**Background**

People who teach robots by demonstration move a small leader arm by hand. A second arm, the follower, copies each joint while software records the motion. Laboratories, schools and hobbyists need a follower that they can afford and repair. We want to sell one: a tabletop robot arm with five axes and a gripper. The leader will be drawn afterwards, to match this arm.

**Goals**

- Axes in this order: base turn, shoulder, elbow, wrist pitch, wrist roll.
- Fingertip reach of at least 400 mm from the base's turning axis.
- Lift 200 g at full reach. Hold it without a time limit with the hand pointing down, 150 mm from the turning axis.
- Joint speed of 270°/s without load.
- Base turn of at least 180° and wrist roll of at least 270°.
- Fingertips that open at least 80 mm.
- The owner can replace any drive or structural piece with hand screwdrivers.

**Constraints**

- 1,000 arms a year.
- Works cost under $250, with no more than $5,000 spent on tooling before the first sale.
- Mass under 1 kg.
- The foot covers at most 125 × 100 mm of table and is held by M4 screws or the owner's clamps.
- Supply: a 12 V, 60 W adapter with a 5.5 × 2.1 mm plug.
- The software reaches the arm through USB-C and addresses all joints on one half-duplex serial line at 1 Mbit/s. It reads every joint's angle.
- Indoor use, up to 35 °C.
- We are a small robotics firm with an assembly bench, a laser cutter, a small mill and desktop printers. Moulders, sheet-metal shops, machinists, board assemblers and catalogue suppliers are within reach.

## Design

**1. Full reach sets the torque**

I place the shoulder axis 30.5 mm ahead of the turning axis and 119 mm above the table. From there it is 116 mm to the elbow, 135 to the wrist, 61 to the roll horn and 104 to the fingertip, which makes 447 mm of reach. With the hand pointing straight down at the table, the arm still works out to about 277 mm.

The payload sits 98 mm ahead of the roll horn, so 410 mm from the shoulder: 0.2 × 9.81 × 0.41 = 0.80 N m. I estimate another 1.0 N m for the arm itself.

| Axis | Needed at full reach |
|---|---|
| Base turn | friction and acceleration only |
| Shoulder | about 1.8 N m |
| Elbow | about 1.1 N m |
| Wrist pitch | about 0.45 N m |
| Wrist roll | under 0.1 N m |
| Jaw | 0.27 N m (section 5) |

**2. Six equal servos, each at its own joint**

The Feetech STS3215 speaks the required bus, reads its angle in 4,096 steps and turns at 270°/s on 12 V. It gives 2.9 N m at stall and 0.98 N m steadily. That lifts the payload everywhere, but shoulder and elbow can't hold it for long at full reach.

- *Motors in the base, with belts or cords.* The four outer servos weigh 55 g each and sit 116, 251, 294 and 336 mm from the shoulder: 0.055 × 9.81 × 0.997 = 0.54 N m. Moving them leaves about 1.26 N m, still above 0.98. The belts would add pulleys and stretch without giving steady holding.
- *Larger servos at shoulder and elbow.* They would hold, but they bring a second spare part and a second set of seats. The brief asks for steady holding only near the base, so one type wins.

**3. The servo's two faces are the bearing**

Each servo has a splined output horn and, on the opposite face, a boss for a free idler horn. A printed fork spans both, 37 mm apart. A sideways moment of 2.9 N m then becomes 2.9 / 0.037 = 78 N on each horn. A one-sided arm would put it all on the short output shaft. No separate bearings are needed, which also serves the cost aim.

Four M3 screws on a 14 mm circle drive each link: 2.9 / (4 × 0.007) = 104 N per screw. Rims centre the horns while the screws go in.

Wrist roll is the exception. A fork round that servo would strike the bracket that carries it long before 270°. The hand therefore hangs on the output horn alone. A fixed horn and a lug on the palm stop the roll at 163° each way. At stall the stop takes 2.9 / 0.016 = 181 N, so its horn stands on a 14 mm wide buttress.

**4. An elbow that folds flat**

Both links are 24 mm deep. With the elbow axis on the upper arm's centreline they would collide when folded. I stand the elbow servo crosswise in the upper arm, which puts its axis 28 mm below the centreline and leaves 4 mm between the folded beams. The wrist collar takes 3 mm of that, and the lead clip 3.4 mm.

The shoulder and wrist-pitch servos lie in line with the pieces that carry them. Each sits in an open trough, closed by a slip-on collar. The collar lets the case go in from the end and keeps the trough printable.

**5. One finger moves**

Parallel jaws need slides and a rack or linkage. A single jaw screws straight onto the sixth servo. Holding 200 g between two faces at a friction of 0.3 takes 0.2 × 9.81 / 0.6 = 3.3 N. The tip is 83 mm from the pivot, so that is 0.27 N m; steady torque gives 12 N. A swing of 110° opens the tips 2 × 83 × sin 55° = 136 mm. The faces are parallel only when the jaw is 12.4° open. Beyond 12.4 + 2 × 16.7 = 45.8°, or 2 × 83 × sin 22.9° = 65 mm between the tips, a friction of 0.3 no longer stops them from squeezing the object out. The widest object has to be asked of the buyer.

**6. Printed, because of the tooling limit**

The structure is twelve different pieces. Even at $1,000 a mould, moulding them costs $12,000 before the first sale, against a limit of $5,000. Filament printing needs no tooling. A mix of printing and moulding might save about $10 an arm later (estimate).

PLA is stiff and cheap, but softens near 60 °C. Holding at 150 mm takes 0.75 N m or 0.70 A, which heats the shoulder servo with 0.70² × 4.4 = 2.2 W. Its 67 cm² of case then settle about 2.2 / (10 × 0.0067) = 33 K above the room, at 68 °C when the room has 35 °C. The jaw servo closes at half its stall torque. Left there, it would take 1.35² × 4.4 = 8.0 W for as long as it grips. Its own overload setting, which we write at the bench, therefore eases it to 0.5 N m once it has closed, or 0.47 A and 1.0 W, which still presses with 6 N. PLA would still soften round the shoulder servo, so all twelve pieces are printed in ASA, which softens near 100 °C. It needs closed, vented printers, warps more and is less stiff, so the fits have to be tried. The pieces enclose about 565 cm³ (estimate). Solid, they would weigh 605 g and push the arm past 1 kg, so they get walls round a sparse infill, about 276 g in all.

Printing shapes the pieces:

- Most screw-head recesses that lie on their side are teardrops, which print without support.
- Small blind or through holes add printed walls inside thick sections.
- Servo pockets have 0.1 to 0.15 mm play a side, and every mouth has a lead-in.

**7. A narrow tower on wide wings**

The base servo lies in a tower with its output up, and the shoulder's yoke grips it above and below. Low wings spread the foot to 111 × 86.5 mm and carry four 5 mm holes for M4 screws. Unfixed, the arm would tip. A wedge between the wings has a pad 0.5 mm under the yoke.

**8. One chain of leads**

Six flat three-wire leads run from the board to the last servo, mostly outside the links. Leads 2 to 6 cross joints 1 to 5 in free loops, with at least 10 mm to spare at the ends of travel. A clip, a hook and two channels hold leads 3 to 6 between joints.

The board stands behind the tower on a plate that slides into a band round the tower. It is to convert USB to the bus and guard the supply with a 3 A resettable fuse; those circuit parts aren't in the model yet. With the payload gripped at full reach I expect 1.8 A.

A latching stop button comes in the box, on a 1 m lead that goes between the adapter's plug and the board's jack. It sits at the adapter's end, so it can stand beyond the arm's 447 mm reach, by the user's free hand. Its contact is rated for 12 V and 5 A DC and cuts the supply to all six servos. Like the adapter, it isn't drawn.

**Making**

- Base: printed on its back, so the servo pocket stands open.
- Shoulder bracket: on its front, so the horn faces stand upright.
- Upper arm, forearm and both fingers: layers run lengthwise.
- Collars and band: outline on the bed, so the beads run round the servo.
- Wrist bracket: on its cradle mouth and boss, with support under the far cheek.
- Bus board: two-layer FR4, assembled outside.
- Bought: servos, horns, leads, connectors, the stop button on its lead, four spacers, 50 M3 × 6, 29 M2 × 6 and four M2.5 × 4 screws.

**Assembly and service**

1. Slide servo 1 into the tower, screw it and push the band down.
2. Fit its horns and leads, then the shoulder bracket and the wedge. Every later servo also gets its horns and leads before the next piece covers them.
3. Seat servo 2, add its collar, then the upper arm.
4. Add servo 3, the forearm, servo 4 and its collar.
5. Put servo 5 into the wrist bracket and fit both to servo 4.
6. Screw the gripper body to the roll horn, then add servo 6 and the jaw. Servo 6 covers those screws, so it comes out first in a repair. Any new servo needs its address written over USB, and servo 6 also its overload setting (section 6) before it grips.
7. Fit plate and board, plug the first lead into the board and press the leads into their holders.

**Check against the brief**

- Axis order: met.
- Reach 400 mm: met, 447 mm.
- Lift 200 g at full reach: met by calculation, 1.8 of 2.9 N m. It can't be held there for long.
- Steady hold at 150 mm: torque enough by estimate. Hand and payload take 0.38 × 9.81 × 0.12 = 0.45 N m and the links about 0.3, against 0.98. Holding without a time limit isn't shown in a 35 °C room: the case reaches 68 °C (section 6), the servo cuts out near 70 °C, and the sum leaves out the trough and collar. If a long hold trips it, the shoulder needs a counterbalance spring.
- Speed 270°/s: met by the bare servo's rating, with nothing to spare. Stretched out, the arm's own 1.0 N m slows the shoulder to about 270 × (1 − 1.0 / 2.9) = 177°/s. The buyer has to say whether that weight counts as load; if not, shoulder, elbow and wrist pitch need faster servos, since each carries some of it.
- Base turn and roll: met, 220° against 180° and 320° against 270°.
- Fingertip opening: met, about 136 mm against 80.
- Screwdriver repair: met; nothing structural is glued.
- Mass: met, 710 g against 1 kg.
- Foot: met, 111 × 86.5 mm within 125 × 100; M4 holes provided.
- Supply: met for holding, 1.8 of 5 A. The draw with several joints moving has to be worked out against the 3 A fuse. Two stalled servos take 5.4 A and trip the fuse or their own cut-outs.
- USB-C and bus: not shown until the board's circuit is drawn (section 8). The USB-C socket, the single chain and the servos' encoders are in place.
- 35 °C: the printed pieces don't soften, by estimate. The shoulder servo's case settles at 35 + 33 = 68 °C, and ASA softens near 100 °C. The servo's own heat cut-out is close, so a long hold has to be tested, and with it the collar's grip, which may creep.
- 1,000 a year: printer hours to be tested.
- Tooling limit: met for the prints, which need none. The board's set-up has yet to be quoted.
- Works cost: not shown. Printing, one servo type and no added bearings serve it, but parts, printer hours and bench time have to be summed against $250.

Weak spots, all still open:

- There is no brake, so the arm sinks when the power goes. The stop button in the 12 V supply lead is there to free a hand caught in the folding elbow; how hard the loaded arm then comes down has to be tested. If it can hurt, the shoulder needs a brake.
- Half a degree of gear play (estimate) is 3.6 mm at the payload from the shoulder alone. The brief sets no accuracy, so I have to ask for one.
- The roll axis relies on the servo's own bearings, and servo 5 has only two case screws. Both have to be checked against the hand's side loads.
- The board's spacers are held against a plug's pull by their press fit alone; to be tested.

I won't release the arm until the fits in ASA, the long hold in a 35 °C room and the loaded arm's fall after a stop have been tested, and the open sums and questions above are answered.

design.py (build123d, millimetres) builds the pieces and their assembly, and ends with product, the parts list, where each made piece names the folder of its shop programs. Its other words: bodies: what moves as one, the first standing still; joins: how the copies of a body hold; joints: a tree, each at 0 in the pose drawn; cables: drawn only; order: each copy with the way it comes from, and how far; show: about six seconds of the product at work; stands: false if it is held, hung or bolted down; mounted: what a wall, door or bench holds; yearly: how many are made in a year; spec: the ratings, loads, sizes and flows of such a product; drives: what moves each axis; tools: tool points with their payload. Part 1 of 2:

FILE: design.py
"""Five-axis printed servo arm with a one-finger gripper: the follower of a teleoperated pair."""
from itertools import pairwise
from math import cos, radians, sin, tan

from build123d import *


# Axes
SHOULDER_AHEAD, SHOULDER_HIGH = 30.5, 119
ELBOW_ALONG, ELBOW_ACROSS = 112.6, 28
WRIST_ALONG, WRIST_ACROSS = 135, 5.2
ROLL_AHEAD = 61
JAW_AHEAD, JAW_ASIDE = 23.5, 20.2
PAN, LIFT, BEND, PITCH, ROLL, OPEN = 8, 151, 131, 59.5, 3, -12.4  # each link's angle to the one before, as drawn

# Servo, Feetech STS3215 (12 V, 345:1): output along z, tail toward -x
SERVO_NOSE, SERVO_TAIL, SERVO_HALF, SERVO_FACE = 10.2, 35, 12.35, 16
SERVO_CORNER, SERVO_BEVEL, SERVO_SEAM, SERVO_DECK = 3, 1, 6, 15
SHELL_SCREW_AT, SHELL_SCREW_SINK = (7.2, 9.4), (3, 1)
RIDGE_HALF, RIDGE_TOP, RIDGE_FRONT, RIDGE_REAR = 6.5, 17.5, (-33.5, -12.5), (-31, -17.5)
MOUNT_ACROSS, MOUNT_NOSE, MOUNT_FRONT, MOUNT_REAR = 10.25, 8.3, 29, 32.8
MOUNT_PILOT, MOUNT_DEEP = 1.6, 5.5
SHAFT_D, SHAFT_END, SHAFT_THREAD, SHAFT_COLLAR = 6, -4, 7, (18, 3, 8)
SPLINE_D, SPLINE_ROOT, SPLINE_TEETH, SPLINE_FROM, SPLINE_TO = 5.9, 5.4, 25, 12.3, 15.3  # standard 25T servo spline
SOCKET_BACK, SOCKET_ACROSS, SOCKET_DEEP = 14.2, 4.8, 6
PLUG_WIDE, PLUG_THICK, PLUG_LONG, PLUG_KEY, BUS_PITCH, WIRE_D = 8.6, 3.4, 7.5, 0.8, 2.5, 1.4  # Molex 5264, three ways
HORN_D, HORN_FACE, HORN_THICK, HORN_HUB, HORN_CIRCLE, HORN_WEB = 19.2, 18.5, 3, 9, 14, 0.8
HORN_HOLES = [(HORN_CIRCLE / 2 * cos(radians(a)), HORN_CIRCLE / 2 * sin(radians(a))) for a in (45, 135, 225, 315)]
STALL_TORQUE, STEADY_TORQUE, SERVO_SPEED = 2.9, 0.98, 270

# Printed fits and screw holes
PUSH, PLAY, GROOVE_PLAY, SWING_PLAY = 0.1, 0.15, 0.3, 0.5  # a side
LEAD_IN, NOZZLE_ROUND = 0.6, 0.5
COLUMN_FLAT, HEEL_FLAT = 0.8, 0.4  # taken off the round-edged faces that lie on the printer's bed
POCKET_HALF, POCKET_FACE, GROOVE_HALF, GROOVE_TOP = SERVO_HALF + PLAY, SERVO_FACE + PUSH, RIDGE_HALF + GROOVE_PLAY, RIDGE_TOP + GROOVE_PLAY
M3_CLEAR, M3_HEAD, M3_GRIP, KEY_HOLE = 3.2, 6, 3, 3.4
M2_CLEAR, M2_HEAD, M2_GRIP = 2.2, 4.2, 2
PIN_HOLE = 1.6  # small holes, whose printed walls stiffen the infill round them
UPRIGHT_PIN_HOLE = 2.5  # the same where they stand upright on the printer
GRIP = 0.04
THROUGH = 80

# The rim that seats a horn, as (radius, height over the cheek), and how far round it goes on each kind of fork
RIM_BORE, RIM_R, RIM_HIGH = HORN_D / 2 + PUSH, 11.8, 1.5
RIM = [(RIM_BORE, -2), (RIM_BORE, RIM_HIGH - 0.4), (RIM_BORE + 0.4, RIM_HIGH), (RIM_R - 0.8, RIM_HIGH), (RIM_R, RIM_HIGH - 0.8), (RIM_R, -2)]
LINK_RIM_ARC, YOKE_RIM_ARC, JAW_RIM_ARC = 140, 120, 100

# The hook that holds a flat lead on an upright face, as (out, up) from the middle of its channel; its barb closes to 1.1 on wires of 1.4
HOOK = [(-1, -2.4), (1.8, -2.4), (1.8, 2.3), (1.1, 3), (1.8, 3.7), (3.4, 3.7, 1), (3.4, -3.4), (-1, -7.8)]
LEAD_LIFT = 0.9  # from a face to the middle of the lead that is held on it

# Base
BASE_BACK, TOWER_HALF, TOWER_TOP, TOWER_KNEE, TOWER_CHEEK = -61, 18, 72, -36, (-24.5, 14)
TOWER_NOSE, TOWER_FOOT_NOSE = [(-9, 0, 8)], [(-19.5, 11)]
TOWER_BORE, TOWER_BORE_AT, TOWER_BORE_EDGE = 13.5, -45.5, 2
TOWER_PAD, TOWER_PAD_HALF, TOWER_PAD_HIGH = (-24, -21, -15), 4, 1.5
SERVO_1_HIGH = 46.5
TUNNEL_HALF, TUNNEL_HIGH, TUNNEL_LOW, THROAT_HALF = 10.6, 29, 25.5, 9.2
TUNNEL_PLAN = [(BASE_BACK, TUNNEL_HALF), (-29, TUNNEL_HALF), (-26, THROAT_HALF), (0, THROAT_HALF)]
WING_TOP, WING_EDGE, WING_CORNER, WING_HALF, WING_TOE, TOE_HALF = 15, 2, 3, 55.5, 25.5, 23
RIB_HIGH, RIB_WIDE, RIB_PITCH, RIBS = 2.4, 1.6, 7.6, 6
HEEL_HALF = WING_HALF - 2 * RIB_PITCH
WING_OUTLINE = [*TUNNEL_PLAN, (WING_TOE, TOE_HALF, WING_CORNER), (WING_TOE, 31.5, WING_CORNER), (-15.5, WING_HALF, WING_CORNER),
                (-25, WING_HALF, WING_CORNER), (-45, HEEL_HALF, WING_CORNER), (BASE_BACK, HEEL_HALF)]
LATTICE_START, LATTICE_ALONG, LATTICE_BACK, LATTICE_HOLE = Vector(-19.5, 48.7), Vector(9.6, -5.5), Vector(-7.55, -4.6), (8.6, 5.4)
LATTICE_ROWS = [range(4), range(5), range(5), range(5), range(1, 4)]
HEEL_HOLE, TOE_HOLE, TABLE_HOLE_D, TABLE_HEAD = (-53.5, 31.8), (17.5, 27.5), 5, (8.5, 2)  # for M4 bolts

# Base attachment: a wedge between the wings, with a pad under the yoke
WEDGE_SLOPE = (TOE_HALF - THROAT_HALF) / WING_TOE
WEDGE_BACK, WEDGE_FRONT, WEDGE_BEVEL, PAD_BACK, PAD_HALF = 3, 12, 2, -8, 11
WEDGE_WALL, WEDGE_POCKET_HALF, WEDGE_SCREW_AT, WEDGE_SCREW_HIGH, WEDGE_BOSS = 3, 5.5, 6.5, 9, (5, 5.5)  # its pocket, and where its screws enter the wings

# Base band and board plate
BAND_BACK, BAND_FRONT, BAND_HALF, BAND_NOSE_HALF = -66, 13.8, 21.5, 15.6
BAND_LOW, BAND_HIGH, BAND_TOP, BAND_STEP, BAND_EDGE = 37.5, 58.5, 70.5, -34.5, 1.5
BAND_SCREW = (-49.5, 48)
DOVETAIL_HIGH, DOVETAIL_NECK, DOVETAIL_DEEP, DOVETAIL_LIP, DOVETAIL_ANGLE, DOVETAIL_HALF = 49.5, 14, 3, 0.8, 35, 18
PLATE_TALL, PLATE_WIDE, PLATE_THICK, PLATE_CORNER, PLATE_EDGE, PLATE_MIDDLE = 51, 42, 4, 5, 1.2, 62.5
SPACER_FLATS, SPACER_LONG, SPACER_SEAT, SPACER_PRESS = 5, 6, 1, 0.1

# Bus board and its connectors: x is up, y to the far side
BOARD_LONG, BOARD_WIDE, BOARD_THICK, BOARD_CORNER, BOARD_HOLE = 42, 33, 1.6, 2, 2.7
BOARD_HOLES = [(x, y) for x in (-18.5, 18.5) for y in (-14, 14)]
JACK_AT, JACK_SIZE, JACK_BORE, JACK_PIN = (-10.6, -11.5), (9, 14.4, 11), 6.3, 2  # takes a 5.5 x 2.1 plug
TERMINAL_AT, TERMINAL_SIZE, TERMINAL_PITCH = (0, -12.2), (7, 7.6, 9), 3.5
USB_AT, USB_SIZE, USB_WALL = (9.5, -13.3), (8.94, 7.3, 3.2), 0.3  # USB Type-C receptacle
BUS_SOCKETS_AT, BUS_SOCKET_SIZE = [(-10, 13.2), (1, 13.2)], (9.9, 4.9, 7)
UART_AT, MODE_AT = (11, 13.5), (14.5, 0)
PIN_PITCH, PIN_SQUARE, PIN_HIGH, HEADER_HIGH, JUMPER_HIGH = 2.54, 0.64, 8.5, 2.5, 6.5
# Legs of the through-hole connectors: the board's hole, and their places from pin 1 on
JACK_LEGS = (1.6, [(0, 6.5), (0, 0.5), (4.7, 3.5)])
TERMINAL_LEGS = (1.2, [(way * TERMINAL_PITCH / 2, 0.7) for way in (-1, 1)])
BUS_LEGS = (0.85, [(k * BUS_PITCH, -0.65) for k in (-1, 0, 1)])
UART_LEGS = (1, [(k * PIN_PITCH, 0) for k in (-1, 0, 1)])
MODE_LEGS = (1, [(way * PIN_PITCH / 2, k * PIN_PITCH) for k in (1, 0, -1) for way in (-1, 1)])
LEG_PLAY, LEG_LONG = 0.25, 2.6

# Shoulder bracket
COLUMN_FRONT, COLUMN_NEAR, COLUMN_FAR, COLUMN_CORNER, COLUMN_CHIN = 47.5, -21.7, 24.3, 4.5, 13.5
COLUMN_ROUND, COLUMN_BACK_ROUND, COLUMN_ANGLE = 7, 13, 56
YOKE_R, YOKE_LOW, YOKE_TOP, YOKE_ANGLE, YOKE_NECK, YOKE_EDGE = 12, 20.5, 74, 30, 12, 2.5
YOKE_TAIL, YOKE_BEVEL, YOKE_PAD_HIGH, YOKE_PAD_OUT = -10, 4.5, 5, 5.5
HUMP = [(-14, 68), (-2, 78, 6), (8, 78, 8), (14.5, YOKE_TOP, 4)]
HAUNCH, HAUNCH_DEEP = (10.5, 21.5), 3
SCALLOP = [(-14, 1.7), (-1.7, 1.7, 3.2), (-1, 13), (-14, 13)]
COLUMN_BORE, COLUMN_BORE_AT, COLUMN_BORE_LOW = 12, 36.5, 38  # a core under servo 2, like the tower's
COLUMN_PINS, COLUMN_PIN_DEEP = [(y, z) for y in (-12, 14.5) for z in (40.5, 66)], 6

# Collars, in the servo's frame
COLLAR_FROM, COLLAR_TO, COLLAR_WALL, COLLAR_CORNER = -44, -16.5, 3, 6
COLLAR_ROWS, COLLAR_PITCH, COLLAR_HOLE, COLLAR_MIDDLE = (-24.5, -34.7), 8.2, (6.2, 4.4), -1
COLLAR_BEAD, COLLAR_SLANT = (3.2, 1.2), 6
CRUSH, CRUSH_WIDE, CRUSH_FLANK = 0.05, 2.4, -3  # ribs inside, tight by so much a side

# Upper arm and forearm
LINK_HALF, LINK_EDGE, LINK_BLEND, INNER_EDGE = 12, 4, 30, 2
CROTCH = [(17, HORN_FACE, 40), (32, 16.5, 20), (58, 0, 7)]
WINDOW_HALF, WINDOW_LAND = 10.5, 3
UPPER_END, UPPER_END_EDGE, UPPER_FORK_HALF, UPPER_WAIST_HALF, UPPER_TAPER = 130, 2, 32.5, 25, (42, 84)
UPPER_WINDOW, UPPER_NOTCH_HALF, UPPER_PIN_PITCH = 75, 7.7, (7, 8.2)
CLIP_AT, CLIP_LONG = (38.5, 23.5), 11
CLIP_HOOK = [(2.6, 0), (5.5, 0), (5.5, -3.4, 1), (1, -3.4), (1, -2.6), (2.6, -1.6)]
FORE_FORK_NEAR, FORE_NEAR, FORE_FAR, FORE_TAPER, FORE_WINDOW = -33, -22.7, 25.5, (42, 86), 73
FORE_REBATE, FORE_REBATE_SIZE, FORE_DIMPLE = (42, 86), (4, 1.6), (39, 18.5)
FORE_HOOK, FORE_HOOK_HIGH = (32, 42), 8

# Wrist bracket
CRADLE_BACK, CRADLE_FRONT, CRADLE_HALF, CRADLE_MOUTH, CRADLE_EDGE = 22.5, 62, 15, -35.5, 1.2
CHEEK_FAR, CHEEK_NEAR, CHEEK_WAIST, CHEEK_ANGLE, CHEEK_ROOT, CHEEK_EDGE = 28.5, -24, 17, radians(14), 5, 1.5
CRADLE_SIDE = [(LINK_HALF * sin(CHEEK_ANGLE), LINK_HALF * cos(CHEEK_ANGLE)), (CHEEK_WAIST, LINK_HALF / cos(CHEEK_ANGLE) - CHEEK_WAIST * tan(CHEEK_ANGLE), 9),
               (CRADLE_BACK + 2, CRADLE_HALF, 3), (CRADLE_FRONT, CRADLE_HALF)]
CRADLE_PLAN = [(-20, CHEEK_NEAR), (13.5, CHEEK_NEAR, 10), (CRADLE_BACK + 1, CRADLE_MOUTH), (CRADLE_FRONT, CRADLE_MOUTH), (CRADLE_FRONT, -6), (49, 23.5, 22), (26, CHEEK_FAR, 40), (-20, CHEEK_FAR)]
CRADLE_SLOPE = [(CRADLE_MOUTH, CRADLE_HALF + 1), (CRADLE_MOUTH, CRADLE_HALF - CRADLE_EDGE), (CRADLE_MOUTH + 2 * CRADLE_EDGE, CRADLE_HALF),
                (15, CRADLE_HALF, 25), (CHEEK_FAR + 1, 9), (CHEEK_FAR + 1, CRADLE_HALF + 1)]
CRADLE_WINDOW, CRADLE_WINDOW_PITCH = [(28.5, -26), (32.5, -26), (40.5, -18), (36, -13.5), (28.5, -21)], 14
CRADLE_NOSE_WINDOW, CRADLE_PLUG_WINDOW = [(CRADLE_FRONT, 11), (53, 11), (41, 0, NOZZLE_ROUND)], (5.5, 20)
BOSS_WAIST, BOSS_DISC = (11, -31.5, 1.5), -33
BOSS = [(0, CHEEK_NEAR + 1), (LINK_HALF, CHEEK_NEAR + 1), (LINK_HALF, CHEEK_NEAR - 2), BOSS_WAIST, (LINK_HALF, BOSS_DISC), (LINK_HALF, CRADLE_MOUTH + LEAD_IN),
        (LINK_HALF - LEAD_IN, CRADLE_MOUTH), (0, CRADLE_MOUTH)]
CHANNEL_AT, CHANNEL_WIDE, CHANNEL_DEEP, CHANNEL_SLIT = -2, 5.4, 5, 1.3  # for the two leads of servo 5
CHANNEL_FROM, CHANNEL_LIP_FROM, CHANNEL_LIP = 3, 10.5, 1.4

# Stop of the wrist roll: a horn on the cradle and a lug on the palm share what the swing leaves of the circle
ROLL_STOP, STOP_HORN_ARC, STOP_RADII, STOP_ROOT = 163, 16, (14, 18), (52, 7)
STOP_LUG_ARC = 360 - 2 * ROLL_STOP - STOP_HORN_ARC

# Gripper body and moving jaw
PALM_BACK, PALM_TOP, PALM_HALF, PALM_CORNER, PALM_EDGE, BOSS_R = 4, 29.5, 24, 7, 3, 11.5
PALM_TAPER, WALL_FRONT, EAR_R = (12, 2.5), 37.5, 3.3
HEEL_LOW, HEEL_WIDE, HEEL_ROUND, HEEL_SLOPE, PUSH_HOLE = -34.4, 17, 4.5, (2, 17), 14
NEAR_WALL, FAR_WALL = [(16.5, 2.5), (WALL_FRONT, -5.5, 2)], [(20, 8), (31, 7, 6), (WALL_FRONT, 2.5, 3)]
# A finger's rows: x, half width at its back and at its root's walls, depth of its back, radius of its edges; it ends in a round tip
HEEL_ROW = (HEEL_WIDE, PALM_HALF, HEEL_FLAT - HEEL_LOW, HEEL_ROUND)
FINGER_ROWS = [(28, *HEEL_ROW), (33, *HEEL_ROW), (37, HEEL_WIDE, 21.5, *HEEL_ROW[2:]), (45, 12.5, 13, HEEL_ROW[2], 4), (51, 10.7, 10.7, 32.5, 3.5),
               (62, 9.2, 9.2, 28.3, 3), (104.5, 5.2, 5.2, 12.2, 2.5)]
FINGER_STEPS = [(45, -13.3), (65, -11.6), (85, -9.9), (95, -7.9)]
FINGER_PINS = [(9.5 + 12.5 * k, -29.5) for k in range(3)] + [(52.5 + 8.5 * k, -27 + 3.4 * k) for k in range(5)]
FINGER_BLEND, FINGER_TOP = 3, 34
TIP_LONG, TIP_LAND, TIP_DROP, TIP_ROUND, TIP_ANGLES = 7, 2.4, 1.3, 3, (0, 20, 38, 53, 65, 75, 83)
JAW_R, JAW_HALF, JAW_EDGE, JAW_BRIDGE = 10, 23, 1, (16, 22)
JAW_CORNER, JAW_ROOT, JAW_BACK = 4, 2.5, 8.5
JAW_ROWS = [(19, 17, 17, 8.3, 2.5), (25, 11, 11, 8, 2.5), (60, 7.5, 7.5, 5, 2.5), (82, 5.2, 5.2, -6.5, 2.5)]
JAW_STEPS = [(JAW_BRIDGE[0], -7.5), (60, -9.3), (70, -11.1)]
JAW_PINS = [(30 + 9.3 * k, 3 - 1.1 * k) for k in range(4)]

# Each link's frame: x along it, y to the far side
BASE = Location()
SHOULDER = Rot(0, 0, PAN)
UPPER = SHOULDER * Pos(SHOULDER_AHEAD, 0, SHOULDER_HIGH) * Rot(0, -LIFT, 0)
FORE = UPPER * Pos(ELBOW_ALONG, 0, -ELBOW_ACROSS) * Rot(0, BEND, 0)
WRIST = FORE * Pos(WRIST_ALONG, 0, WRIST_ACROSS) * Rot(0, PITCH, 0)
HAND = WRIST * Pos(ROLL_AHEAD, 0, 0) * Rot(ROLL, 0, 0)
JAW = HAND * Pos(JAW_AHEAD, 0, JAW_ASIDE) * Rot(0, -OPEN, 0)
PLATE = Plane((BAND_BACK, 0, PLATE_MIDDLE), (0, 0, 1), (-1, 0, 0)).location
BOARD = PLATE * Pos(0, 0, SPACER_SEAT + SPACER_LONG)
BOARD_TOP = BOARD * Pos(0, 0, BOARD_THICK)

# Each servo's seat in the link that carries it, and its horns in the link that it drives
SEAT_1 = Plane.XY.offset(SERVO_1_HIGH)
SEAT_2 = Plane((SHOULDER_AHEAD, 0, SHOULDER_HIGH), (0, 0, 1), (0, -1, 0))
SEAT_3 = Plane((ELBOW_ALONG, 0, -ELBOW_ACROSS), (0, 0, -1), (0, -1, 0))
SEAT_4 = Plane((WRIST_ALONG, 0, WRIST_ACROSS), (1, 0, 0), (0, -1, 0))
SEAT_5 = Plane((ROLL_AHEAD - HORN_FACE, 0, 0), (0, 1, 0), (1, 0, 0))
SEAT_6 = Plane((JAW_AHEAD, 0, JAW_ASIDE), (0, 0, 1), (0, 1, 0))
WEDGE_SCREWS = [Plane((WEDGE_SCREW_AT, way * (THROAT_HALF + WEDGE_SCREW_AT * WEDGE_SLOPE), WEDGE_SCREW_HIGH), (0, 0, 1), (1, -way, 0)).offset(M2_GRIP) for way in (1, -1)]
FORK, ROLL_HORN, JAW_FORK = Plane.XZ, Plane.YZ.offset(-HORN_FACE), Plane((0, 0, 0), (1, 0, 0), (0, 1, 0))

# Case screws as (face, x, y) in the servo's frame; face 1 is the output side
TAIL_SCREWS = [(face, -back, way * MOUNT_ACROSS) for face, back in ((1, MOUNT_FRONT), (-1, MOUNT_REAR)) for way in (1, -1)]
NOSE_SCREWS = [(face, -MOUNT_NOSE, way * MOUNT_ACROSS) for way in (-1, 1) for face in (1, -1)]
FLOOR_SCREWS = [s for s in TAIL_SCREWS if s[2] < 0]
ROLL_SCREWS, EAR_SCREWS = TAIL_SCREWS[:2], NOSE_SCREWS[:2]
BOTTOM = (Align.CENTER, Align.CENTER, Align.MIN)
CUT = Mode.SUBTRACT


# Sketches


def outline(plane, corners):
    """A closed outline; a corner with a third number is rounded to that radius."""
    with BuildSketch(plane) as sketch:
        Polygon(*[c[:2] for c in corners], align=None)
        for x, y, radius in [c for c in corners if len(c) == 3]:
            fillet(sketch.vertices().sort_by_distance((x, y, 0))[0], radius)
    return sketch.sketch


def mirrored(half):
    """The corners of a whole outline from those on its +y side."""
    return half + [(c[0], -c[1], *c[2:]) for c in reversed(half) if c[1]]


def oblong(plane, xs, ys):
    return outline(plane, [(xs[0], ys[0]), (xs[1], ys[0]), (xs[1], ys[1]), (xs[0], ys[1])])


def rounds(plane, places, d, point=None):
    """Circles, or teardrops pointed at that angle for holes that lie on the printer."""
    with BuildSketch(plane) as sketch:
        with Locations(*places):
            Circle(d / 2)
            if point is not None:
                Rectangle(d / 2, d / 2, rotation=point - 45, align=Align.MIN)
    return sketch.sketch


def diamonds(plane, places, size):
    diamond = outline(Plane.XY, mirrored([(size[0] / 2, 0, NOZZLE_ROUND), (0, size[1] / 2), (-size[0] / 2, 0, NOZZLE_ROUND)]))
    with BuildSketch(plane) as sketch:
        with Locations(*places):
            add(diamond)
    return sketch.sketch


def spline(plane):
    radii = [SPLINE_D / 2, SPLINE_ROOT / 2] * SPLINE_TEETH
    return outline(plane, [(r * cos(radians(k * 180 / SPLINE_TEETH)), r * sin(radians(k * 180 / SPLINE_TEETH))) for k, r in enumerate(radii)])


def plug_section(plane, x=0, y=0, more=0):
    """A bus plug or its socket, long along y; two bevelled corners key it."""
    thick, wide = (PLUG_THICK + more) / 2, (PLUG_WIDE + more) / 2
    return outline(plane, [(x + u, y + v) for u, v in mirrored([(thick, wide), (PLUG_KEY - thick, wide), (-thick, wide - PLUG_KEY)])])


def sector(plane, radii, arc):
    """A stop on the roll axis, whose flanks point at it; negative radii lie below the axis."""
    return outline(plane, [(way * r * tan(radians(arc / 2)), r) for way, r in ((1, radii[0]), (1, radii[1]), (-1, radii[1]), (-1, radii[0]))])


def tower_plan(plane, nose, more=0):
    return outline(plane, mirrored([(BASE_BACK - more, TOWER_HALF + more, 1.5), (TOWER_KNEE, TOWER_HALF + more, 4), (TOWER_CHEEK[0], TOWER_CHEEK[1] + more), *nose]))


def column_plan(plane, angle, back_round=None):
    """The shoulder's column from above: a front with two round corners, and flanks that run back from them at that angle until they meet."""
    past = COLUMN_ROUND / tan(radians(45 - angle / 2)) - COLUMN_ROUND
    front, near, far = COLUMN_FRONT + COLUMN_FLAT, COLUMN_NEAR - past, COLUMN_FAR + past
    back = (front - (far - near) / 2 / tan(radians(angle)), (near + far) / 2)
    return outline(plane, [(front, near, COLUMN_ROUND), (front, far, COLUMN_ROUND), (*back, back_round) if back_round else back])


def finger_section(x, half, wide, deep, corner, way=1):
    """Across a finger: a back with round edges, and flanks that swell from half to wide on their way toward its gripping side."""
    neck, shoulder = (corner - deep + rise for rise in HEEL_SLOPE)
    with BuildSketch(Plane((x, 0, 0), (0, way, 0), (1, 0, 0))) as sketch:
        with BuildLine():
            Line((corner - half, -deep), (half - corner, -deep))
            for side in (1, -1):
                TangentArc((side * (half - corner), -deep), (side * half, corner - deep), tangent=(side, 0))
                Line((side * half, corner - deep), (side * half, neck))
                Bezier((side * half, neck), (side * half, (neck + shoulder) / 2), (side * wide, (neck + shoulder) / 2), (side * wide, shoulder))
                Line((side * wide, shoulder), (side * wide, FINGER_TOP))
            Line((-wide, FINGER_TOP), (wide, FINGER_TOP))
        make_face()
    return sketch.sketch


def dovetail(middle, back, way, more=0):
    """Corners (high, deep) of the tongue that joins plate and band."""
    neck, floor = DOVETAIL_NECK / 2 + more, DOVETAIL_DEEP + more
    foot = neck + (floor - DOVETAIL_LIP - LEAD_IN) * tan(radians(DOVETAIL_ANGLE))
    return [(middle + high, back + way * deep) for deep, high in mirrored([(0, neck), (DOVETAIL_LIP, neck), (floor - LEAD_IN, foot), (floor, foot)])]


# Features that several prints share; each works on the part that is being built


def cut_servo_pocket(seat, mouth, start=-SERVO_TAIL, end=SERVO_NOSE):
    """The room for a case, with grooves for its ridges and a lead-in where it opens at x = mouth."""
    extrude(oblong(seat, (start, end), (-POCKET_HALF, POCKET_HALF)), POCKET_FACE, both=True, mode=CUT)
    extrude(oblong(seat, (start, end), (-GROOVE_HALF, GROOVE_HALF)), GROOVE_TOP, both=True, mode=CUT)
    out = 1 if mouth > -SERVO_TAIL else -1
    loft([oblong(Plane(seat.origin + seat.x_dir * x, seat.y_dir, seat.x_dir), (-POCKET_HALF - more, POCKET_HALF + more), (-POCKET_FACE - more, POCKET_FACE + more))
          for x, more in ((mouth - out * LEAD_IN, 0), (mouth, LEAD_IN))], ruled=True, mode=CUT)


def cut_open_seat(seat):
    """The room for a case that lies in line with its link: the walls end beside the ridges, and a collar presses it onto the floor."""
    cut_servo_pocket(seat, COLLAR_TO)
    extrude(oblong(seat, (-SERVO_TAIL, COLLAR_TO - LEAD_IN), (-POCKET_HALF, -SERVO_HALF)), POCKET_FACE, both=True)
    extrude(oblong(seat, (COLLAR_FROM, 0), (GROOVE_HALF, SERVO_HALF + COLLAR_WALL)), THROUGH, both=True, mode=CUT)


def cut_case_screws(seat, screws, point=None):
    """Counterbored holes for the M2 screws that hold a case."""
    for face in {s[0] for s in screws}:
        places = [s[1:] for s in screws if s[0] == face]
        extrude(rounds(seat.offset(face * SERVO_FACE), places, M2_CLEAR), face * M2_GRIP, mode=CUT)
        extrude(rounds(seat.offset(face * (SERVO_FACE + M2_GRIP)), places, M2_HEAD, point), face * THROUGH, mode=CUT)


def cut_horn_screws(fork, deep, point=None, faces=(1, -1)):
    """Counterbored M3 holes on the horn's circle, and a sight hole over its centre screw, too small to let that screw out."""
    extrude(rounds(fork.offset(HORN_FACE), [(0, 0)], KEY_HOLE, point), deep, mode=CUT)
    for face in faces:
        extrude(rounds(fork.offset(face * HORN_FACE), HORN_HOLES, M3_CLEAR), face * M3_GRIP, mode=CUT)
        extrude(rounds(fork.offset(face * (HORN_FACE + M3_GRIP)), HORN_HOLES, M3_HEAD, point), face * (deep - M3_GRIP), mode=CUT)


def add_horn_rims(fork, arc, faces=(1, -1)):
    """A rim for each horn: the link slides on until the horns stop in them, centred under its screw holes."""
    axis = Axis(fork.origin, fork.z_dir)
    start = fork.x_dir.rotate(axis, -arc / 2)
    for face in faces:
        revolve(outline(Plane(fork.origin, start, start.cross(fork.z_dir)), [(r, face * (HORN_FACE - high)) for r, high in RIM]), axis, arc)


def add_hook(span, channel, out):
    """A hook along x over that span; channel is the (y, z) of its middle on the face, and out the way that the face looks."""
    up = (abs(out[1]), abs(out[0]))
    corners = [(channel[0] + c[0] * out[0] + c[1] * up[0], channel[1] + c[0] * out[1] + c[1] * up[1], *c[2:]) for c in HOOK]
    extrude(outline(Plane.YZ.offset(span[0]), corners), span[1] - span[0], dir=(1, 0, 0))


def cut_fork(radius, back, root):
    """The gap between two round cheeks, with a lead-in for the horns at their ends."""
    gap = mirrored([(-radius - 1, HORN_FACE + 2 * LEAD_IN), (-radius + 1, HORN_FACE), (back, HORN_FACE, root)])
    extrude(outline(Plane.XY, gap), THROUGH, both=True, mode=CUT)


def make_beam(end, plan, window):
    """A link's body: round about its axis, cut to its plan, forked, with a window before its servo and all long edges rounded."""
    with BuildPart() as beam:
        with BuildSketch(Plane.XZ):
            Circle(LINK_HALF)
            Rectangle(end, 2 * LINK_HALF, align=(Align.MIN, Align.CENTER))
        extrude(amount=THROUGH, both=True)
        extrude(outline(Plane.XY, plan), THROUGH, both=True, mode=Mode.INTERSECT)
        flanks = [f for f in beam.faces() if abs(f.normal_at().Y) > 0.8]
        fillet([e for f in flanks for e in f.edges() if e.bounding_box().size.X > 0.1], LINK_EDGE)
        with BuildSketch():
            add(outline(Plane.XY, mirrored([(-THROUGH, HORN_FACE), *CROTCH])))
            add(outline(Plane.XY, mirrored([(window[0], WINDOW_HALF, WINDOW_HALF - 1), (window[1], WINDOW_HALF, 2)])))
        extrude(amount=THROUGH, both=True, mode=CUT)
        fillet([e for e in beam.edges() if abs(e.center().Y) < HORN_FACE + 0.1 and e.center().X < end - 1 and e.bounding_box().size.X + e.bounding_box().size.Y > 0.1], INNER_EDGE)
        add_horn_rims(FORK, LINK_RIM_ARC)
    return beam.part


def blended(rows, x):
    """A finger's sizes at x: straight from row to row, with each knee eased over the blend's length."""
    def straight(x):
        a, b = next((pair for pair in pairwise(rows) if x <= pair[1][0]), rows[-2:])
        return [u + (v - u) * (x - a[0]) / (b[0] - a[0]) for u, v in zip(a[1:], b[1:])]
    return [sum(sizes) / 7 for sizes in zip(*(straight(x + FINGER_BLEND * k / 3) for k in range(-3, 4)))]


def make_finger(rows, steps, way):
    """A finger lofted through its rows to a round tip; its gripping face, toward way, rises by steps."""
    (root, *_), (tip, *_), grip = rows[0], rows[-1], steps[-1][1]
    neck, land = tip - TIP_LONG, TIP_LAND - way * grip
    count = round((neck - root) / FINGER_BLEND)
    stations = [(root + (neck - root) * k / count, 1) for k in range(count)] + [(neck + TIP_LONG * sin(radians(a)), cos(radians(a))) for a in TIP_ANGLES]
    sections = []
    for x, full in stations:
        half, wide, deep, corner = blended(rows, x)
        sections.append(finger_section(x, half * full, wide * full, land + (deep - land) * full, corner * full, way))
    face = [(steps[0][0], way * THROUGH), steps[0]]
    for x, z in steps[1:]:
        face += [(x, face[-1][1]), (x, z)]
    with BuildPart() as finger:
        loft(sections)
        extrude(outline(Plane.XZ, [*face, (tip - TIP_DROP, grip, TIP_ROUND), (tip + TIP_DROP, grip - 2 * way * TIP_DROP), (tip + TIP_DROP, way * THROUGH)]), THROUGH, both=True, mode=CUT)
    return finger.part


def make_collar(floor, near, far, corner):
    """A sleeve round a link and the case in it, in the servo's frame; floor, near and far are the link's faces."""
    section, long = Plane.YZ.offset(COLLAR_FROM), COLLAR_TO - COLLAR_FROM
    top, low, front, rear = SERVO_HALF + COLLAR_WALL, -floor - COLLAR_WALL, near + COLLAR_WALL, -far - COLLAR_WALL
    bead = rear + COLLAR_SLANT + 1
    with BuildPart() as collar:
        extrude(outline(section, [(top, front, COLLAR_CORNER), (low, front, COLLAR_CORNER), (low, rear + 3, COLLAR_CORNER), (low + 7, rear, COLLAR_CORNER),
                                  (GROOVE_HALF + 2, rear, COLLAR_CORNER), (top, rear + COLLAR_SLANT, 1)]), long)
        chamfer(collar.faces().filter_by(Axis.X).edges(), LEAD_IN)
        extrude(outline(section, [(top - 1, bead), (top + COLLAR_BEAD[1], bead, 1), (top + COLLAR_BEAD[1], bead + COLLAR_BEAD[0], 1), (top - 1, bead + COLLAR_BEAD[0])]), long)
        step, under = GROOVE_HALF + PUSH, -floor - PUSH
        extrude(outline(section, [(POCKET_HALF, POCKET_FACE), (step, POCKET_FACE), (step, near + PUSH), (under, near + PUSH, corner), (under, -far - PUSH, corner),
                                  (step, -far - PUSH), (step, -POCKET_FACE), (POCKET_HALF, -POCKET_FACE)]), long, mode=CUT)
        # Crush ribs: between the holes on the case and under the link, and one on each flank
        for z in (COLLAR_MIDDLE - COLLAR_PITCH, COLLAR_MIDDLE + COLLAR_PITCH):
            for ys in ((SERVO_HALF - CRUSH, POCKET_HALF), (under, CRUSH - floor)):
                extrude(oblong(section, ys, (z - CRUSH_WIDE / 2, z + CRUSH_WIDE / 2)), long)
        for zs in ((near - CRUSH, near + PUSH), (-far - PUSH, CRUSH - far)):
            extrude(oblong(section, (CRUSH_FLANK - CRUSH_WIDE / 2, CRUSH_FLANK + CRUSH_WIDE / 2), zs), long)
        grid = [(x, COLLAR_MIDDLE + (k - 1.5) * COLLAR_PITCH) for x in COLLAR_ROWS for k in range(4)]
        extrude(diamonds(Plane.XZ, grid, COLLAR_HOLE), THROUGH, both=True, mode=CUT)
        cut_case_screws(Plane.XY, TAIL_SCREWS, 180)
    return collar.part


# Printed pieces


def make_base():
    seat_low, seat_top = SERVO_1_HIGH - POCKET_FACE, SERVO_1_HIGH + POCKET_FACE
    lattice = [LATTICE_START + LATTICE_ALONG * i + LATTICE_BACK * k for k, row in enumerate(LATTICE_ROWS) for i in row]
    with BuildPart() as base:
        # Wings, on a sole of ribs that run unbroken under the lattice
        extrude(outline(Plane.XY, WING_OUTLINE), WING_TOP)
        fillet([e for e in base.edges().group_by(Axis.Z)[-1] if e.center().Y > TUNNEL_HALF + 1 and e.center().X > BASE_BACK + 1], WING_EDGE)
        for k in range(RIBS):
            outer = WING_HALF - k * RIB_PITCH - RIB_WIDE
            extrude(oblong(Plane.XY, (BASE_BACK + RIB_WIDE, WING_TOE), (max(outer - RIB_PITCH, TUNNEL_HALF) + RIB_WIDE, outer)), RIB_HIGH, mode=CUT)
        extrude(diamonds(Plane.XY.offset(RIB_HIGH), lattice, LATTICE_HOLE), WING_TOP, mode=CUT)
        extrude(rounds(Plane.XY, [HEEL_HOLE, TOE_HOLE], TABLE_HOLE_D, 0), WING_TOP, mode=CUT)
        extrude(rounds(Plane.XY.offset(WING_TOP), [HEEL_HOLE, TOE_HOLE], TABLE_HEAD[0]), -TABLE_HEAD[1], mode=CUT)
        extrude(rounds(WEDGE_SCREWS[0].offset(-M2_GRIP - 1), [(0, 0)], WEDGE_BOSS[0]), -WEDGE_BOSS[1])
        extrude(rounds(WEDGE_SCREWS[0], [(0, 0)], MOUNT_PILOT), -M2_GRIP - MOUNT_DEEP, mode=CUT)
        mirror(about=Plane.XZ)
        # Tower, with the pocket of servo 1 and a tunnel for the first lead
        extrude(tower_plan(Plane.XY.offset(WING_TOP), TOWER_FOOT_NOSE), seat_low - WING_TOP)
        extrude(tower_plan(Plane.XY.offset(seat_low), []), seat_top - seat_low)
        extrude(tower_plan(Plane.XY.offset(seat_top), TOWER_NOSE), TOWER_TOP - seat_top)
        fillet(base.edges().group_by(Axis.Z)[-1], 1)
        cut_servo_pocket(SEAT_1, TOWER_CHEEK[0])
        extrude(outline(Plane.XY, mirrored(TUNNEL_PLAN)), TUNNEL_LOW, mode=CUT)
        roof = [(BASE_BACK, TUNNEL_LOW), (TOWER_KNEE, TUNNEL_LOW), (TOWER_BORE_AT, TUNNEL_HIGH), (BASE_BACK, TUNNEL_HIGH)]
        extrude(outline(Plane.XZ, roof), TUNNEL_HALF, both=True, mode=CUT)
        extrude(rounds(Plane.XY.offset(WING_TOP), [(TOWER_BORE_AT, 0)], TOWER_BORE, 0), TOWER_TOP, mode=CUT)
        fillet(base.faces().sort_by(Axis.Z)[-1].inner_wires().edges(), TOWER_BORE_EDGE)
        pad = [(TOWER_PAD[0], TOWER_TOP), (TOWER_PAD[2], TOWER_TOP), (TOWER_PAD[2], TOWER_TOP + TOWER_PAD_HIGH, 1), (TOWER_PAD[1], TOWER_TOP + TOWER_PAD_HIGH, 3)]
        extrude(outline(Plane.XZ, pad), TOWER_PAD_HALF, both=True)
        cut_case_screws(SEAT_1, TAIL_SCREWS, 0)
        for way in (1, -1):
            extrude(rounds(Plane.XZ.offset(way * TOWER_HALF), [BAND_SCREW], MOUNT_PILOT), -way * MOUNT_DEEP, mode=CUT)
    return base.part


def make_base_attachment():
    top, under = YOKE_LOW - SWING_PLAY, WING_TOP + GROOVE_PLAY
    with BuildPart() as wedge:
        extrude(outline(Plane.XY, mirrored([(x, THROAT_HALF + x * WEDGE_SLOPE) for x in (WEDGE_FRONT, WEDGE_BACK)])), top)
        chamfer(wedge.edges().filter_by(Axis.Y).group_by(Axis.Z)[-1].sort_by(Axis.X)[-1], WEDGE_BEVEL)
        chamfer(wedge.edges().filter_by(Axis.Z), LEAD_IN)
        extrude(oblong(Plane.XY, (WEDGE_BACK, WEDGE_FRONT - WEDGE_WALL), (-WEDGE_POCKET_HALF, WEDGE_POCKET_HALF)), under, mode=CUT)
        pad = mirrored([(WEDGE_BACK + 2, PAD_HALF), (PAD_BACK, PAD_HALF, PAD_HALF - 3.5)])
        extrude(outline(Plane.XY.offset(under), pad), top - under, dir=(0, 0, 1))
        for seat in WEDGE_SCREWS:
            extrude(rounds(seat, [(0, 0)], M2_CLEAR), -2 * M2_GRIP, mode=CUT)
            extrude(rounds(seat, [(0, 0)], M2_HEAD), WEDGE_FRONT, mode=CUT)
    return wedge.part


def make_base_band():
    foot, high = Plane.XY.offset(BAND_LOW), BAND_TOP - BAND_LOW
    with BuildPart() as band:
        extrude(outline(foot, mirrored([(BAND_BACK, BAND_HALF, 2), (TOWER_KNEE, BAND_HALF, 10), (BAND_FRONT, BAND_NOSE_HALF, 4)])), high)
        step = [(BAND_STEP, BAND_HIGH, 3), (THROUGH, BAND_HIGH), (THROUGH, THROUGH), (BAND_STEP - 3, THROUGH), (BAND_STEP - 3, BAND_TOP), (BAND_STEP, BAND_TOP, 2)]
        extrude(outline(Plane.XZ, step), THROUGH, both=True, mode=CUT)
        fillet(band.edges().group_by(Axis.Z)[-1].sort_by(Axis.X)[0], BAND_EDGE)
        chamfer(band.edges().group_by(Axis.Z)[0], LEAD_IN)
        extrude(tower_plan(foot, [(TOWER_CHEEK[0] + 3, POCKET_HALF), (SERVO_NOSE + PLAY, POCKET_HALF, 1)], PUSH), high, mode=CUT)
        chamfer(band.faces().sort_by(Axis.Z)[0].inner_wires().edges(), LEAD_IN)
        slot = [(deep, tall) for tall, deep in dovetail(DOVETAIL_HIGH, BAND_BACK, 1, 2 * PUSH)]  # open to the far side only
        extrude(outline(Plane.XZ.offset(DOVETAIL_HALF), slot), -THROUGH, mode=CUT)
        extrude(rounds(Plane.YZ.offset(BAND_BACK), [(0, PLATE_MIDDLE)], MOUNT_PILOT), MOUNT_DEEP, mode=CUT)
        extrude(rounds(Plane.XZ, [BAND_SCREW], M2_CLEAR), BAND_HALF, both=True, mode=CUT)
        for way in (1, -1):
            extrude(rounds(Plane.XZ.offset(way * (TOWER_HALF + M2_GRIP)), [BAND_SCREW], M2_HEAD, 90), way * M2_GRIP, mode=CUT)
    return band.part


def make_board_plate():
    with BuildPart() as plate:
        with BuildSketch():
            RectangleRounded(PLATE_TALL, PLATE_WIDE, PLATE_CORNER)
        extrude(amount=PLATE_THICK)
        chamfer(plate.edges().group_by(Axis.Z)[-1], LEAD_IN)
        fillet(plate.edges().group_by(Axis.Z)[0], PLATE_EDGE)
        with BuildSketch(Plane.XY.offset(SPACER_SEAT)):
            with Locations(*BOARD_HOLES):
                RegularPolygon((SPACER_FLATS - SPACER_PRESS) / 2, 6, major_radius=False)
        extrude(amount=PLATE_THICK, mode=CUT)
        chamfer(plate.faces().sort_by(Axis.Z)[-1].inner_wires().edges(), LEAD_IN / 2)
        extrude(rounds(Plane.XY, BOARD_HOLES, M2_HEAD), SPACER_SEAT, mode=CUT)
        extrude(outline(Plane.XZ, dovetail(DOVETAIL_HIGH - PLATE_MIDDLE, 0, -1)), DOVETAIL_HALF, both=True)
        chamfer(plate.faces().sort_by(Axis.Z)[0].edges(), LEAD_IN / 2)
        with Locations((0, 0, PLATE_THICK)):  # a screw under the board keeps a plug's push from sliding the plate out
            CounterBoreHole(M2_CLEAR / 2, M2_HEAD / 2, PLATE_THICK - M2_GRIP)
    return plate.part


def make_shoulder_bracket():
    low_horn, top_horn, split = SERVO_1_HIGH - HORN_FACE, SERVO_1_HIGH + HORN_FACE, SHOULDER_AHEAD - GROOVE_HALF
    front = [(COLUMN_FRONT, COLUMN_NEAR, COLUMN_CORNER), (COLUMN_FRONT, COLUMN_FAR, COLUMN_CORNER)]
    proud = COLUMN_FRONT + COLUMN_FLAT
    pad, corners = low_horn + YOKE_PAD_HIGH, proud - COLUMN_ROUND
    gap = [(-YOKE_R - 1, low_horn - 2 * LEAD_IN), (YOKE_TAIL + 1, low_horn), (SHOULDER_AHEAD, low_horn), (SHOULDER_AHEAD, pad), (corners, pad), (corners, top_horn - HAUNCH_DEEP),
           (HAUNCH[1], top_horn - HAUNCH_DEEP, 10), (HAUNCH[0], top_horn, 10), (-YOKE_R + 1, top_horn), (-YOKE_R - 1, top_horn + 2 * LEAD_IN)]
    with BuildPart() as room:
        # Between the arms, less the round-backed column and the pad that it stands on
        extrude(outline(Plane.XZ, gap), THROUGH, both=True)
        extrude(column_plan(Plane.XY, COLUMN_ANGLE, COLUMN_BACK_ROUND), YOKE_TOP, mode=CUT)
        extrude(column_plan(Plane((-YOKE_PAD_OUT, 0, 0)), COLUMN_ANGLE, COLUMN_BACK_ROUND), pad, mode=CUT)
    with BuildPart() as bracket:
        # Yoke round servo 1: two necked arms, a hump over the upper horn and a chin under the column
        with BuildSketch() as plan:
            Circle(YOKE_R)
            add(column_plan(Plane.XY, YOKE_ANGLE))
            fillet(plan.vertices().filter_by_position(Axis.X, 1, YOKE_R - 0.5), YOKE_NECK)
        extrude(amount=SHOULDER_HIGH)
        side = [*HUMP, (split + 2, YOKE_TOP, 3), (split + 2, YOKE_TOP + 10), (proud, YOKE_TOP + 10), (proud, YOKE_LOW + COLUMN_CHIN),
                (proud - COLUMN_CHIN, YOKE_LOW), (HUMP[0][0], YOKE_LOW)]
        extrude(outline(Plane.XZ, side), THROUGH, both=True, mode=Mode.INTERSECT)
        fillet(bracket.faces().filter_by(Axis.Z).sort_by_distance((0, 0, HUMP[1][1]))[0].edges().filter_by(lambda e: abs(e.center().Y) > 5), YOKE_EDGE)
        fillet([e for f in bracket.faces() if f.normal_at().Z < -0.5 for e in f.edges()], YOKE_EDGE)
        add(room.part, mode=CUT)
        extrude(oblong(Plane.XZ, (COLUMN_FRONT, THROUGH), (0, SHOULDER_HIGH)), THROUGH, both=True, mode=CUT)  # the flat that it is printed on
        tail = [(-YOKE_R, YOKE_LOW), (YOKE_TAIL + YOKE_BEVEL, YOKE_LOW), (YOKE_TAIL, YOKE_LOW + YOKE_BEVEL), (YOKE_TAIL, low_horn), (-YOKE_R, low_horn)]
        extrude(outline(Plane.XZ, tail), THROUGH, both=True, mode=CUT)
        for way in (1, -1):  # the two rear screws lie open beside a ridge
            extrude(outline(Plane.XY.offset(top_horn + M3_GRIP), [(c[0], way * c[1], *c[2:]) for c in SCALLOP]), THROUGH, dir=(0, 0, 1), mode=CUT)
        add_horn_rims(SEAT_1, YOKE_RIM_ARC)
        cut_horn_screws(SEAT_1, HUMP[1][1] - top_horn, 180)
        extrude(rounds(Plane.YZ.offset(COLUMN_FRONT), COLUMN_PINS, UPRIGHT_PIN_HOLE), -COLUMN_PIN_DEEP, mode=CUT)
        # Upright seat of servo 2, which the collar closes
        extrude(outline(Plane.XY.offset(YOKE_TOP), [(split, COLUMN_NEAR), *front, (split, COLUMN_FAR)]), SHOULDER_HIGH + COLLAR_TO - YOKE_TOP)
        chamfer(bracket.edges().group_by(Axis.Z)[-1], LEAD_IN)
        cut_open_seat(SEAT_2)
        cut_case_screws(SEAT_2, FLOOR_SCREWS, 90)
        extrude(rounds(Plane.XY.offset(COLUMN_BORE_LOW), [(COLUMN_BORE_AT, (COLUMN_NEAR + COLUMN_FAR) / 2)], COLUMN_BORE, 180), THROUGH, mode=CUT)
    return bracket.part


def make_shoulder_collar():
    return make_collar(COLUMN_FRONT - SHOULDER_AHEAD, -COLUMN_NEAR, COLUMN_FAR, COLUMN_CORNER)

def make_upper_arm():
    plan = mirrored([(-THROUGH, UPPER_FORK_HALF), (UPPER_TAPER[0], UPPER_FORK_HALF, LINK_BLEND), (UPPER_TAPER[1], UPPER_WAIST_HALF, LINK_BLEND), (UPPER_END, UPPER_WAIST_HALF)])
    floor = Plane.XY.offset(SERVO_TAIL - ELBOW_ACROSS)
    with BuildPart() as arm:
        add(make_beam(UPPER_END, plan, (UPPER_WINDOW, ELBOW_ALONG - POCKET_HALF - WINDOW_LAND)))
        fillet(arm.faces().sort_by(Axis.X)[-1].edges(), UPPER_END_EDGE)
        # Crosswise seat of servo 3, notched at both ends so that its walls can close on the case
        cut_servo_pocket(SEAT_3, LINK_HALF - ELBOW_ACROSS)
        extrude(oblong(floor, (UPPER_WINDOW + WINDOW_HALF, UPPER_END), (-UPPER_NOTCH_HALF, UPPER_NOTCH_HALF)), -THROUGH, mode=CUT)
        extrude(rounds(floor, [(ELBOW_ALONG + UPPER_PIN_PITCH[0] * (i - 1.5), UPPER_PIN_PITCH[1] * (k - 1.5)) for i in range(4) for k in range(4)], UPRIGHT_PIN_HOLE), LINK_HALF, mode=CUT)
        cut_case_screws(SEAT_3, TAIL_SCREWS, 0)
        cut_horn_screws(FORK, UPPER_FORK_HALF - HORN_FACE, -90)
        for way in (1, -1):  # cable clip
            extrude(outline(Plane.YZ.offset(CLIP_AT[0]), [(CLIP_AT[1] + way * c[0], c[1] - LINK_HALF, *c[2:]) for c in CLIP_HOOK]), CLIP_LONG / 2, both=True)
    return arm.part


def make_forearm():
    end, top = WRIST_ALONG + COLLAR_TO, Plane.XY.offset(LINK_HALF)
    plan = [(-THROUGH, FORE_FORK_NEAR), (FORE_TAPER[0], FORE_FORK_NEAR, LINK_BLEND), (FORE_TAPER[1], FORE_NEAR, LINK_BLEND), (end, FORE_NEAR), (end, FORE_FAR), (-THROUGH, FORE_FAR)]
    with BuildPart() as arm:
        add(make_beam(end, plan, (FORE_WINDOW, WRIST_ALONG - SERVO_TAIL - WINDOW_LAND)))
        chamfer(arm.faces().sort_by(Axis.X)[-1].edges(), LEAD_IN)
        # In-line seat of servo 4
        cut_open_seat(SEAT_4)
        extrude(oblong(top, (FORE_WINDOW + WINDOW_HALF, end), (-WINDOW_HALF, WINDOW_HALF)), WRIST_ACROSS - POCKET_HALF - LINK_HALF, mode=CUT)
        cut_case_screws(SEAT_4, FLOOR_SCREWS, 90)
        cut_horn_screws(FORK, -FORE_FORK_NEAR - HORN_FACE, 90)
        # Far edge: a shallow rebate, and a squared pad with the hook that holds lead 4
        extrude(oblong(top, FORE_REBATE, (FORE_FAR - FORE_REBATE_SIZE[0], FORE_FAR)), -FORE_REBATE_SIZE[1], mode=CUT)
        extrude(oblong(top, FORE_HOOK, (FORE_FAR - LINK_EDGE, FORE_FAR)), -LINK_EDGE)
        add_hook(FORE_HOOK, (FORE_FAR, FORE_HOOK_HIGH), (1, 0))
        extrude(rounds(top, [FORE_DIMPLE], KEY_HOLE), -FORE_REBATE_SIZE[1], mode=CUT)
    return arm.part


def make_wrist_collar():
    return make_collar(LINK_HALF + WRIST_ACROSS, -FORE_NEAR, FORE_FAR, LINK_EDGE)


def make_wrist_bracket():
    with BuildPart() as bracket:
        with BuildSketch(Plane.XZ):
            Circle(LINK_HALF)
            add(outline(Plane.XY, mirrored(CRADLE_SIDE)))
        extrude(amount=THROUGH, both=True)
        extrude(outline(Plane.XY, CRADLE_PLAN), THROUGH, both=True, mode=Mode.INTERSECT)
        for way in (1, -1):
            extrude(outline(Plane.YZ.offset(CHEEK_WAIST), [(c[0], way * c[1], *c[2:]) for c in CRADLE_SLOPE]), THROUGH, mode=CUT)
        flank = [f for f in bracket.faces() if f.normal_at().Y > 0.4]
        fillet([e for f in flank for e in f.edges() if e.bounding_box().size.X > 0.1], CHEEK_EDGE)
        revolve(outline(Plane.XY, BOSS), Axis.Y)  # the near cheek's boss, which also carries it on the printer's bed
        cut_fork(LINK_HALF, CRADLE_BACK, CHEEK_ROOT)
        add_horn_rims(FORK, LINK_RIM_ARC)
        cut_horn_screws(FORK, -CRADLE_MOUTH - HORN_FACE)
        # Horn of the roll stop, on a buttress that keeps its width until it joins the cradle's front wall
        buttress = [(STOP_ROOT[0], POCKET_HALF), (CRADLE_FRONT, POCKET_HALF), (CRADLE_FRONT, STOP_RADII[1]), (STOP_ROOT[0], CRADLE_HALF + 0.5)]
        extrude(outline(Plane.XZ, buttress), STOP_ROOT[1], both=True)
        extrude(sector(Plane.YZ.offset(CRADLE_FRONT), STOP_RADII, STOP_HORN_ARC), ROLL_AHEAD + PALM_BACK - SWING_PLAY - CRADLE_FRONT, dir=(1, 0, 0))
        # Cradle of servo 5, which slides in from the near side
        cut_servo_pocket(SEAT_5, CRADLE_MOUTH, start=CRADLE_MOUTH)
        cut_case_screws(SEAT_5, ROLL_SCREWS, 180)
        extrude(rounds(SEAT_5.offset(SERVO_FACE), [(0, 0)], 2 * (BOSS_R + 1.5)), THROUGH, mode=CUT)
        extrude(outline(Plane.XZ, mirrored(CRADLE_NOSE_WINDOW)), CHEEK_FAR, dir=(0, 1, 0), mode=CUT)
        with BuildSketch(SEAT_5):
            with Locations((-SOCKET_BACK, 0)):
                Rectangle(*CRADLE_PLUG_WINDOW)
        extrude(amount=CRADLE_BACK - CHEEK_ROOT - SEAT_5.origin.X, mode=CUT)
        for k in range(2):
            extrude(outline(Plane.XY, [(x + k * CRADLE_WINDOW_PITCH, y) for x, y in CRADLE_WINDOW]), THROUGH, both=True, mode=CUT)
        # Leads 5 and 6 leave the fork in channels behind two lips, out of the collar's way
        sides, slit = ((CHANNEL_AT - wide / 2, CHANNEL_AT + wide / 2) for wide in (CHANNEL_WIDE, CHANNEL_SLIT))
        for way in (1, -1):
            for start, ys, top in ((CHEEK_WAIST, sides, CHANNEL_LIP_FROM), (CRADLE_BACK + CHANNEL_LIP, sides, CRADLE_HALF), (CHEEK_WAIST, slit, CRADLE_HALF)):
                extrude(oblong(Plane.XY.offset(way * CHANNEL_FROM), (start, CRADLE_BACK + CHANNEL_DEEP), ys), way * (top - CHANNEL_FROM), mode=CUT)
    return bracket.part


def make_gripper_body():
    palm, front, floor = JAW_AHEAD - POCKET_HALF, JAW_AHEAD + POCKET_HALF, JAW_ASIDE - SERVO_TAIL
    ear_x, ear_z = JAW_AHEAD - MOUNT_ACROSS, JAW_ASIDE - MOUNT_NOSE
    with BuildPart() as body:
        # Palm and heel, which flow on into the fixed finger
        extrude(finger_section(PALM_BACK, *HEEL_ROW), FINGER_ROWS[0][0] - PALM_BACK, dir=(1, 0, 0))
        extrude(oblong(Plane.XZ, (0, WALL_FRONT), (PALM_TOP, THROUGH)), THROUGH, both=True, mode=CUT)
        fillet(body.edges().filter_by(Axis.X).group_by(Axis.Z)[-1], PALM_CORNER)
        extrude(outline(Plane.XZ, [(PALM_BACK, PALM_TAPER[0], 20), (PALM_BACK + PALM_TAPER[1], PALM_TOP), (0, PALM_TOP), (0, 0), (PALM_BACK, 0)]), THROUGH, both=True, mode=CUT)
        back = [f for f in body.faces() if f.normal_at().X < -0.9]
        fillet([e for f in back for e in f.edges() if e.bounding_box().size.Y < 2 * PALM_HALF - 1], PALM_EDGE)
        add(make_finger(FINGER_ROWS, FINGER_STEPS, 1))
        extrude(oblong(Plane.XZ, (0, THROUGH), (-THROUGH, HEEL_LOW)), THROUGH, both=True, mode=CUT)  # the flat that it is printed on
        # Walls of servo 6: each has an ear for a third screw, and the near one is cut down to the sockets
        for way, wall in ((1, NEAR_WALL), (-1, FAR_WALL)):
            above = [(palm, THROUGH), (palm, ear_z + EAR_R), (ear_x + EAR_R, ear_z + EAR_R), (ear_x + EAR_R, ear_z - EAR_R), *wall,
                     (WALL_FRONT, floor, 2), (FINGER_STEPS[0][0], floor), (FINGER_STEPS[0][0], THROUGH)]
            extrude(outline(Plane.XZ, above), way * THROUGH, mode=CUT)
            extrude(rounds(SEAT_6.offset(way * SERVO_FACE), [(0, 0)], 2 * (JAW_R + SWING_PLAY)), way * THROUGH, mode=CUT)
        cut_servo_pocket(SEAT_6, PALM_TOP - JAW_ASIDE)
        extrude(oblong(Plane.XZ, (front, FINGER_STEPS[0][0]), (floor, THROUGH)), POCKET_FACE, both=True, mode=CUT)
        cut_case_screws(SEAT_6, TAIL_SCREWS, 0)
        cut_case_screws(SEAT_6, EAR_SCREWS)
        extrude(rounds(Plane.XY.offset(floor), [(JAW_AHEAD, 0)], PUSH_HOLE), -THROUGH, mode=CUT)
        extrude(rounds(Plane.XZ, FINGER_PINS, PIN_HOLE), THROUGH, both=True, mode=CUT)
        # Boss on the roll horn, with the lug of the roll stop toward the heel
        with Locations(Plane.YZ):
            Cone(RIM_R, BOSS_R + 1.8, PALM_BACK + 1, align=BOTTOM)
        add_horn_rims(ROLL_HORN, 360, faces=(1,))
        lug = ROLL_AHEAD + PALM_BACK - CRADLE_FRONT - SWING_PLAY
        loft([sector(Plane.YZ.offset(PALM_BACK - high), (-BOSS_R, high - lug - STOP_RADII[1]), STOP_LUG_ARC) for high in (0, lug)], ruled=True)
        cut_horn_screws(ROLL_HORN, palm, 90, faces=(1,))
    return body.part


def make_moving_jaw():
    with BuildPart() as jaw:
        with BuildSketch(Plane.XZ):
            Circle(JAW_R)
            add(outline(Plane.XY, mirrored([(0, JAW_R), (JAW_BRIDGE[1], JAW_BACK)])))
        extrude(amount=JAW_HALF, both=True)
        fillet(jaw.edges().filter_by(Axis.Z).group_by(Axis.X)[-1], JAW_CORNER)
        chamfer(jaw.edges().filter_by(GeomType.CIRCLE).group_by(Axis.X)[0], JAW_EDGE)
        cut_fork(JAW_R, JAW_BRIDGE[0], JAW_ROOT)
        add_horn_rims(JAW_FORK, JAW_RIM_ARC)
        cut_horn_screws(JAW_FORK, JAW_HALF - HORN_FACE)
        add(make_finger(JAW_ROWS, JAW_STEPS, -1))  # its flanks blend into the bridge, which carries the servo's torque to them
        extrude(rounds(Plane.XZ, JAW_PINS, PIN_HOLE), THROUGH, both=True, mode=CUT)
    return jaw.part


def make_bus_board():
    with BuildPart() as board:
        with BuildSketch():
            RectangleRounded(BOARD_LONG, BOARD_WIDE, BOARD_CORNER)
            with Locations(*BOARD_HOLES):
                Circle(BOARD_HOLE / 2, mode=CUT)
        extrude(amount=BOARD_THICK)
        for at, (d, legs) in ((JACK_AT, JACK_LEGS), (TERMINAL_AT, TERMINAL_LEGS), (UART_AT, UART_LEGS), (MODE_AT, MODE_LEGS), *((at, BUS_LEGS) for at in BUS_SOCKETS_AT)):
            extrude(rounds(Plane.XY, [(at[0] + x, at[1] + y) for x, y in legs], d), BOARD_THICK, mode=CUT)
    return board.part
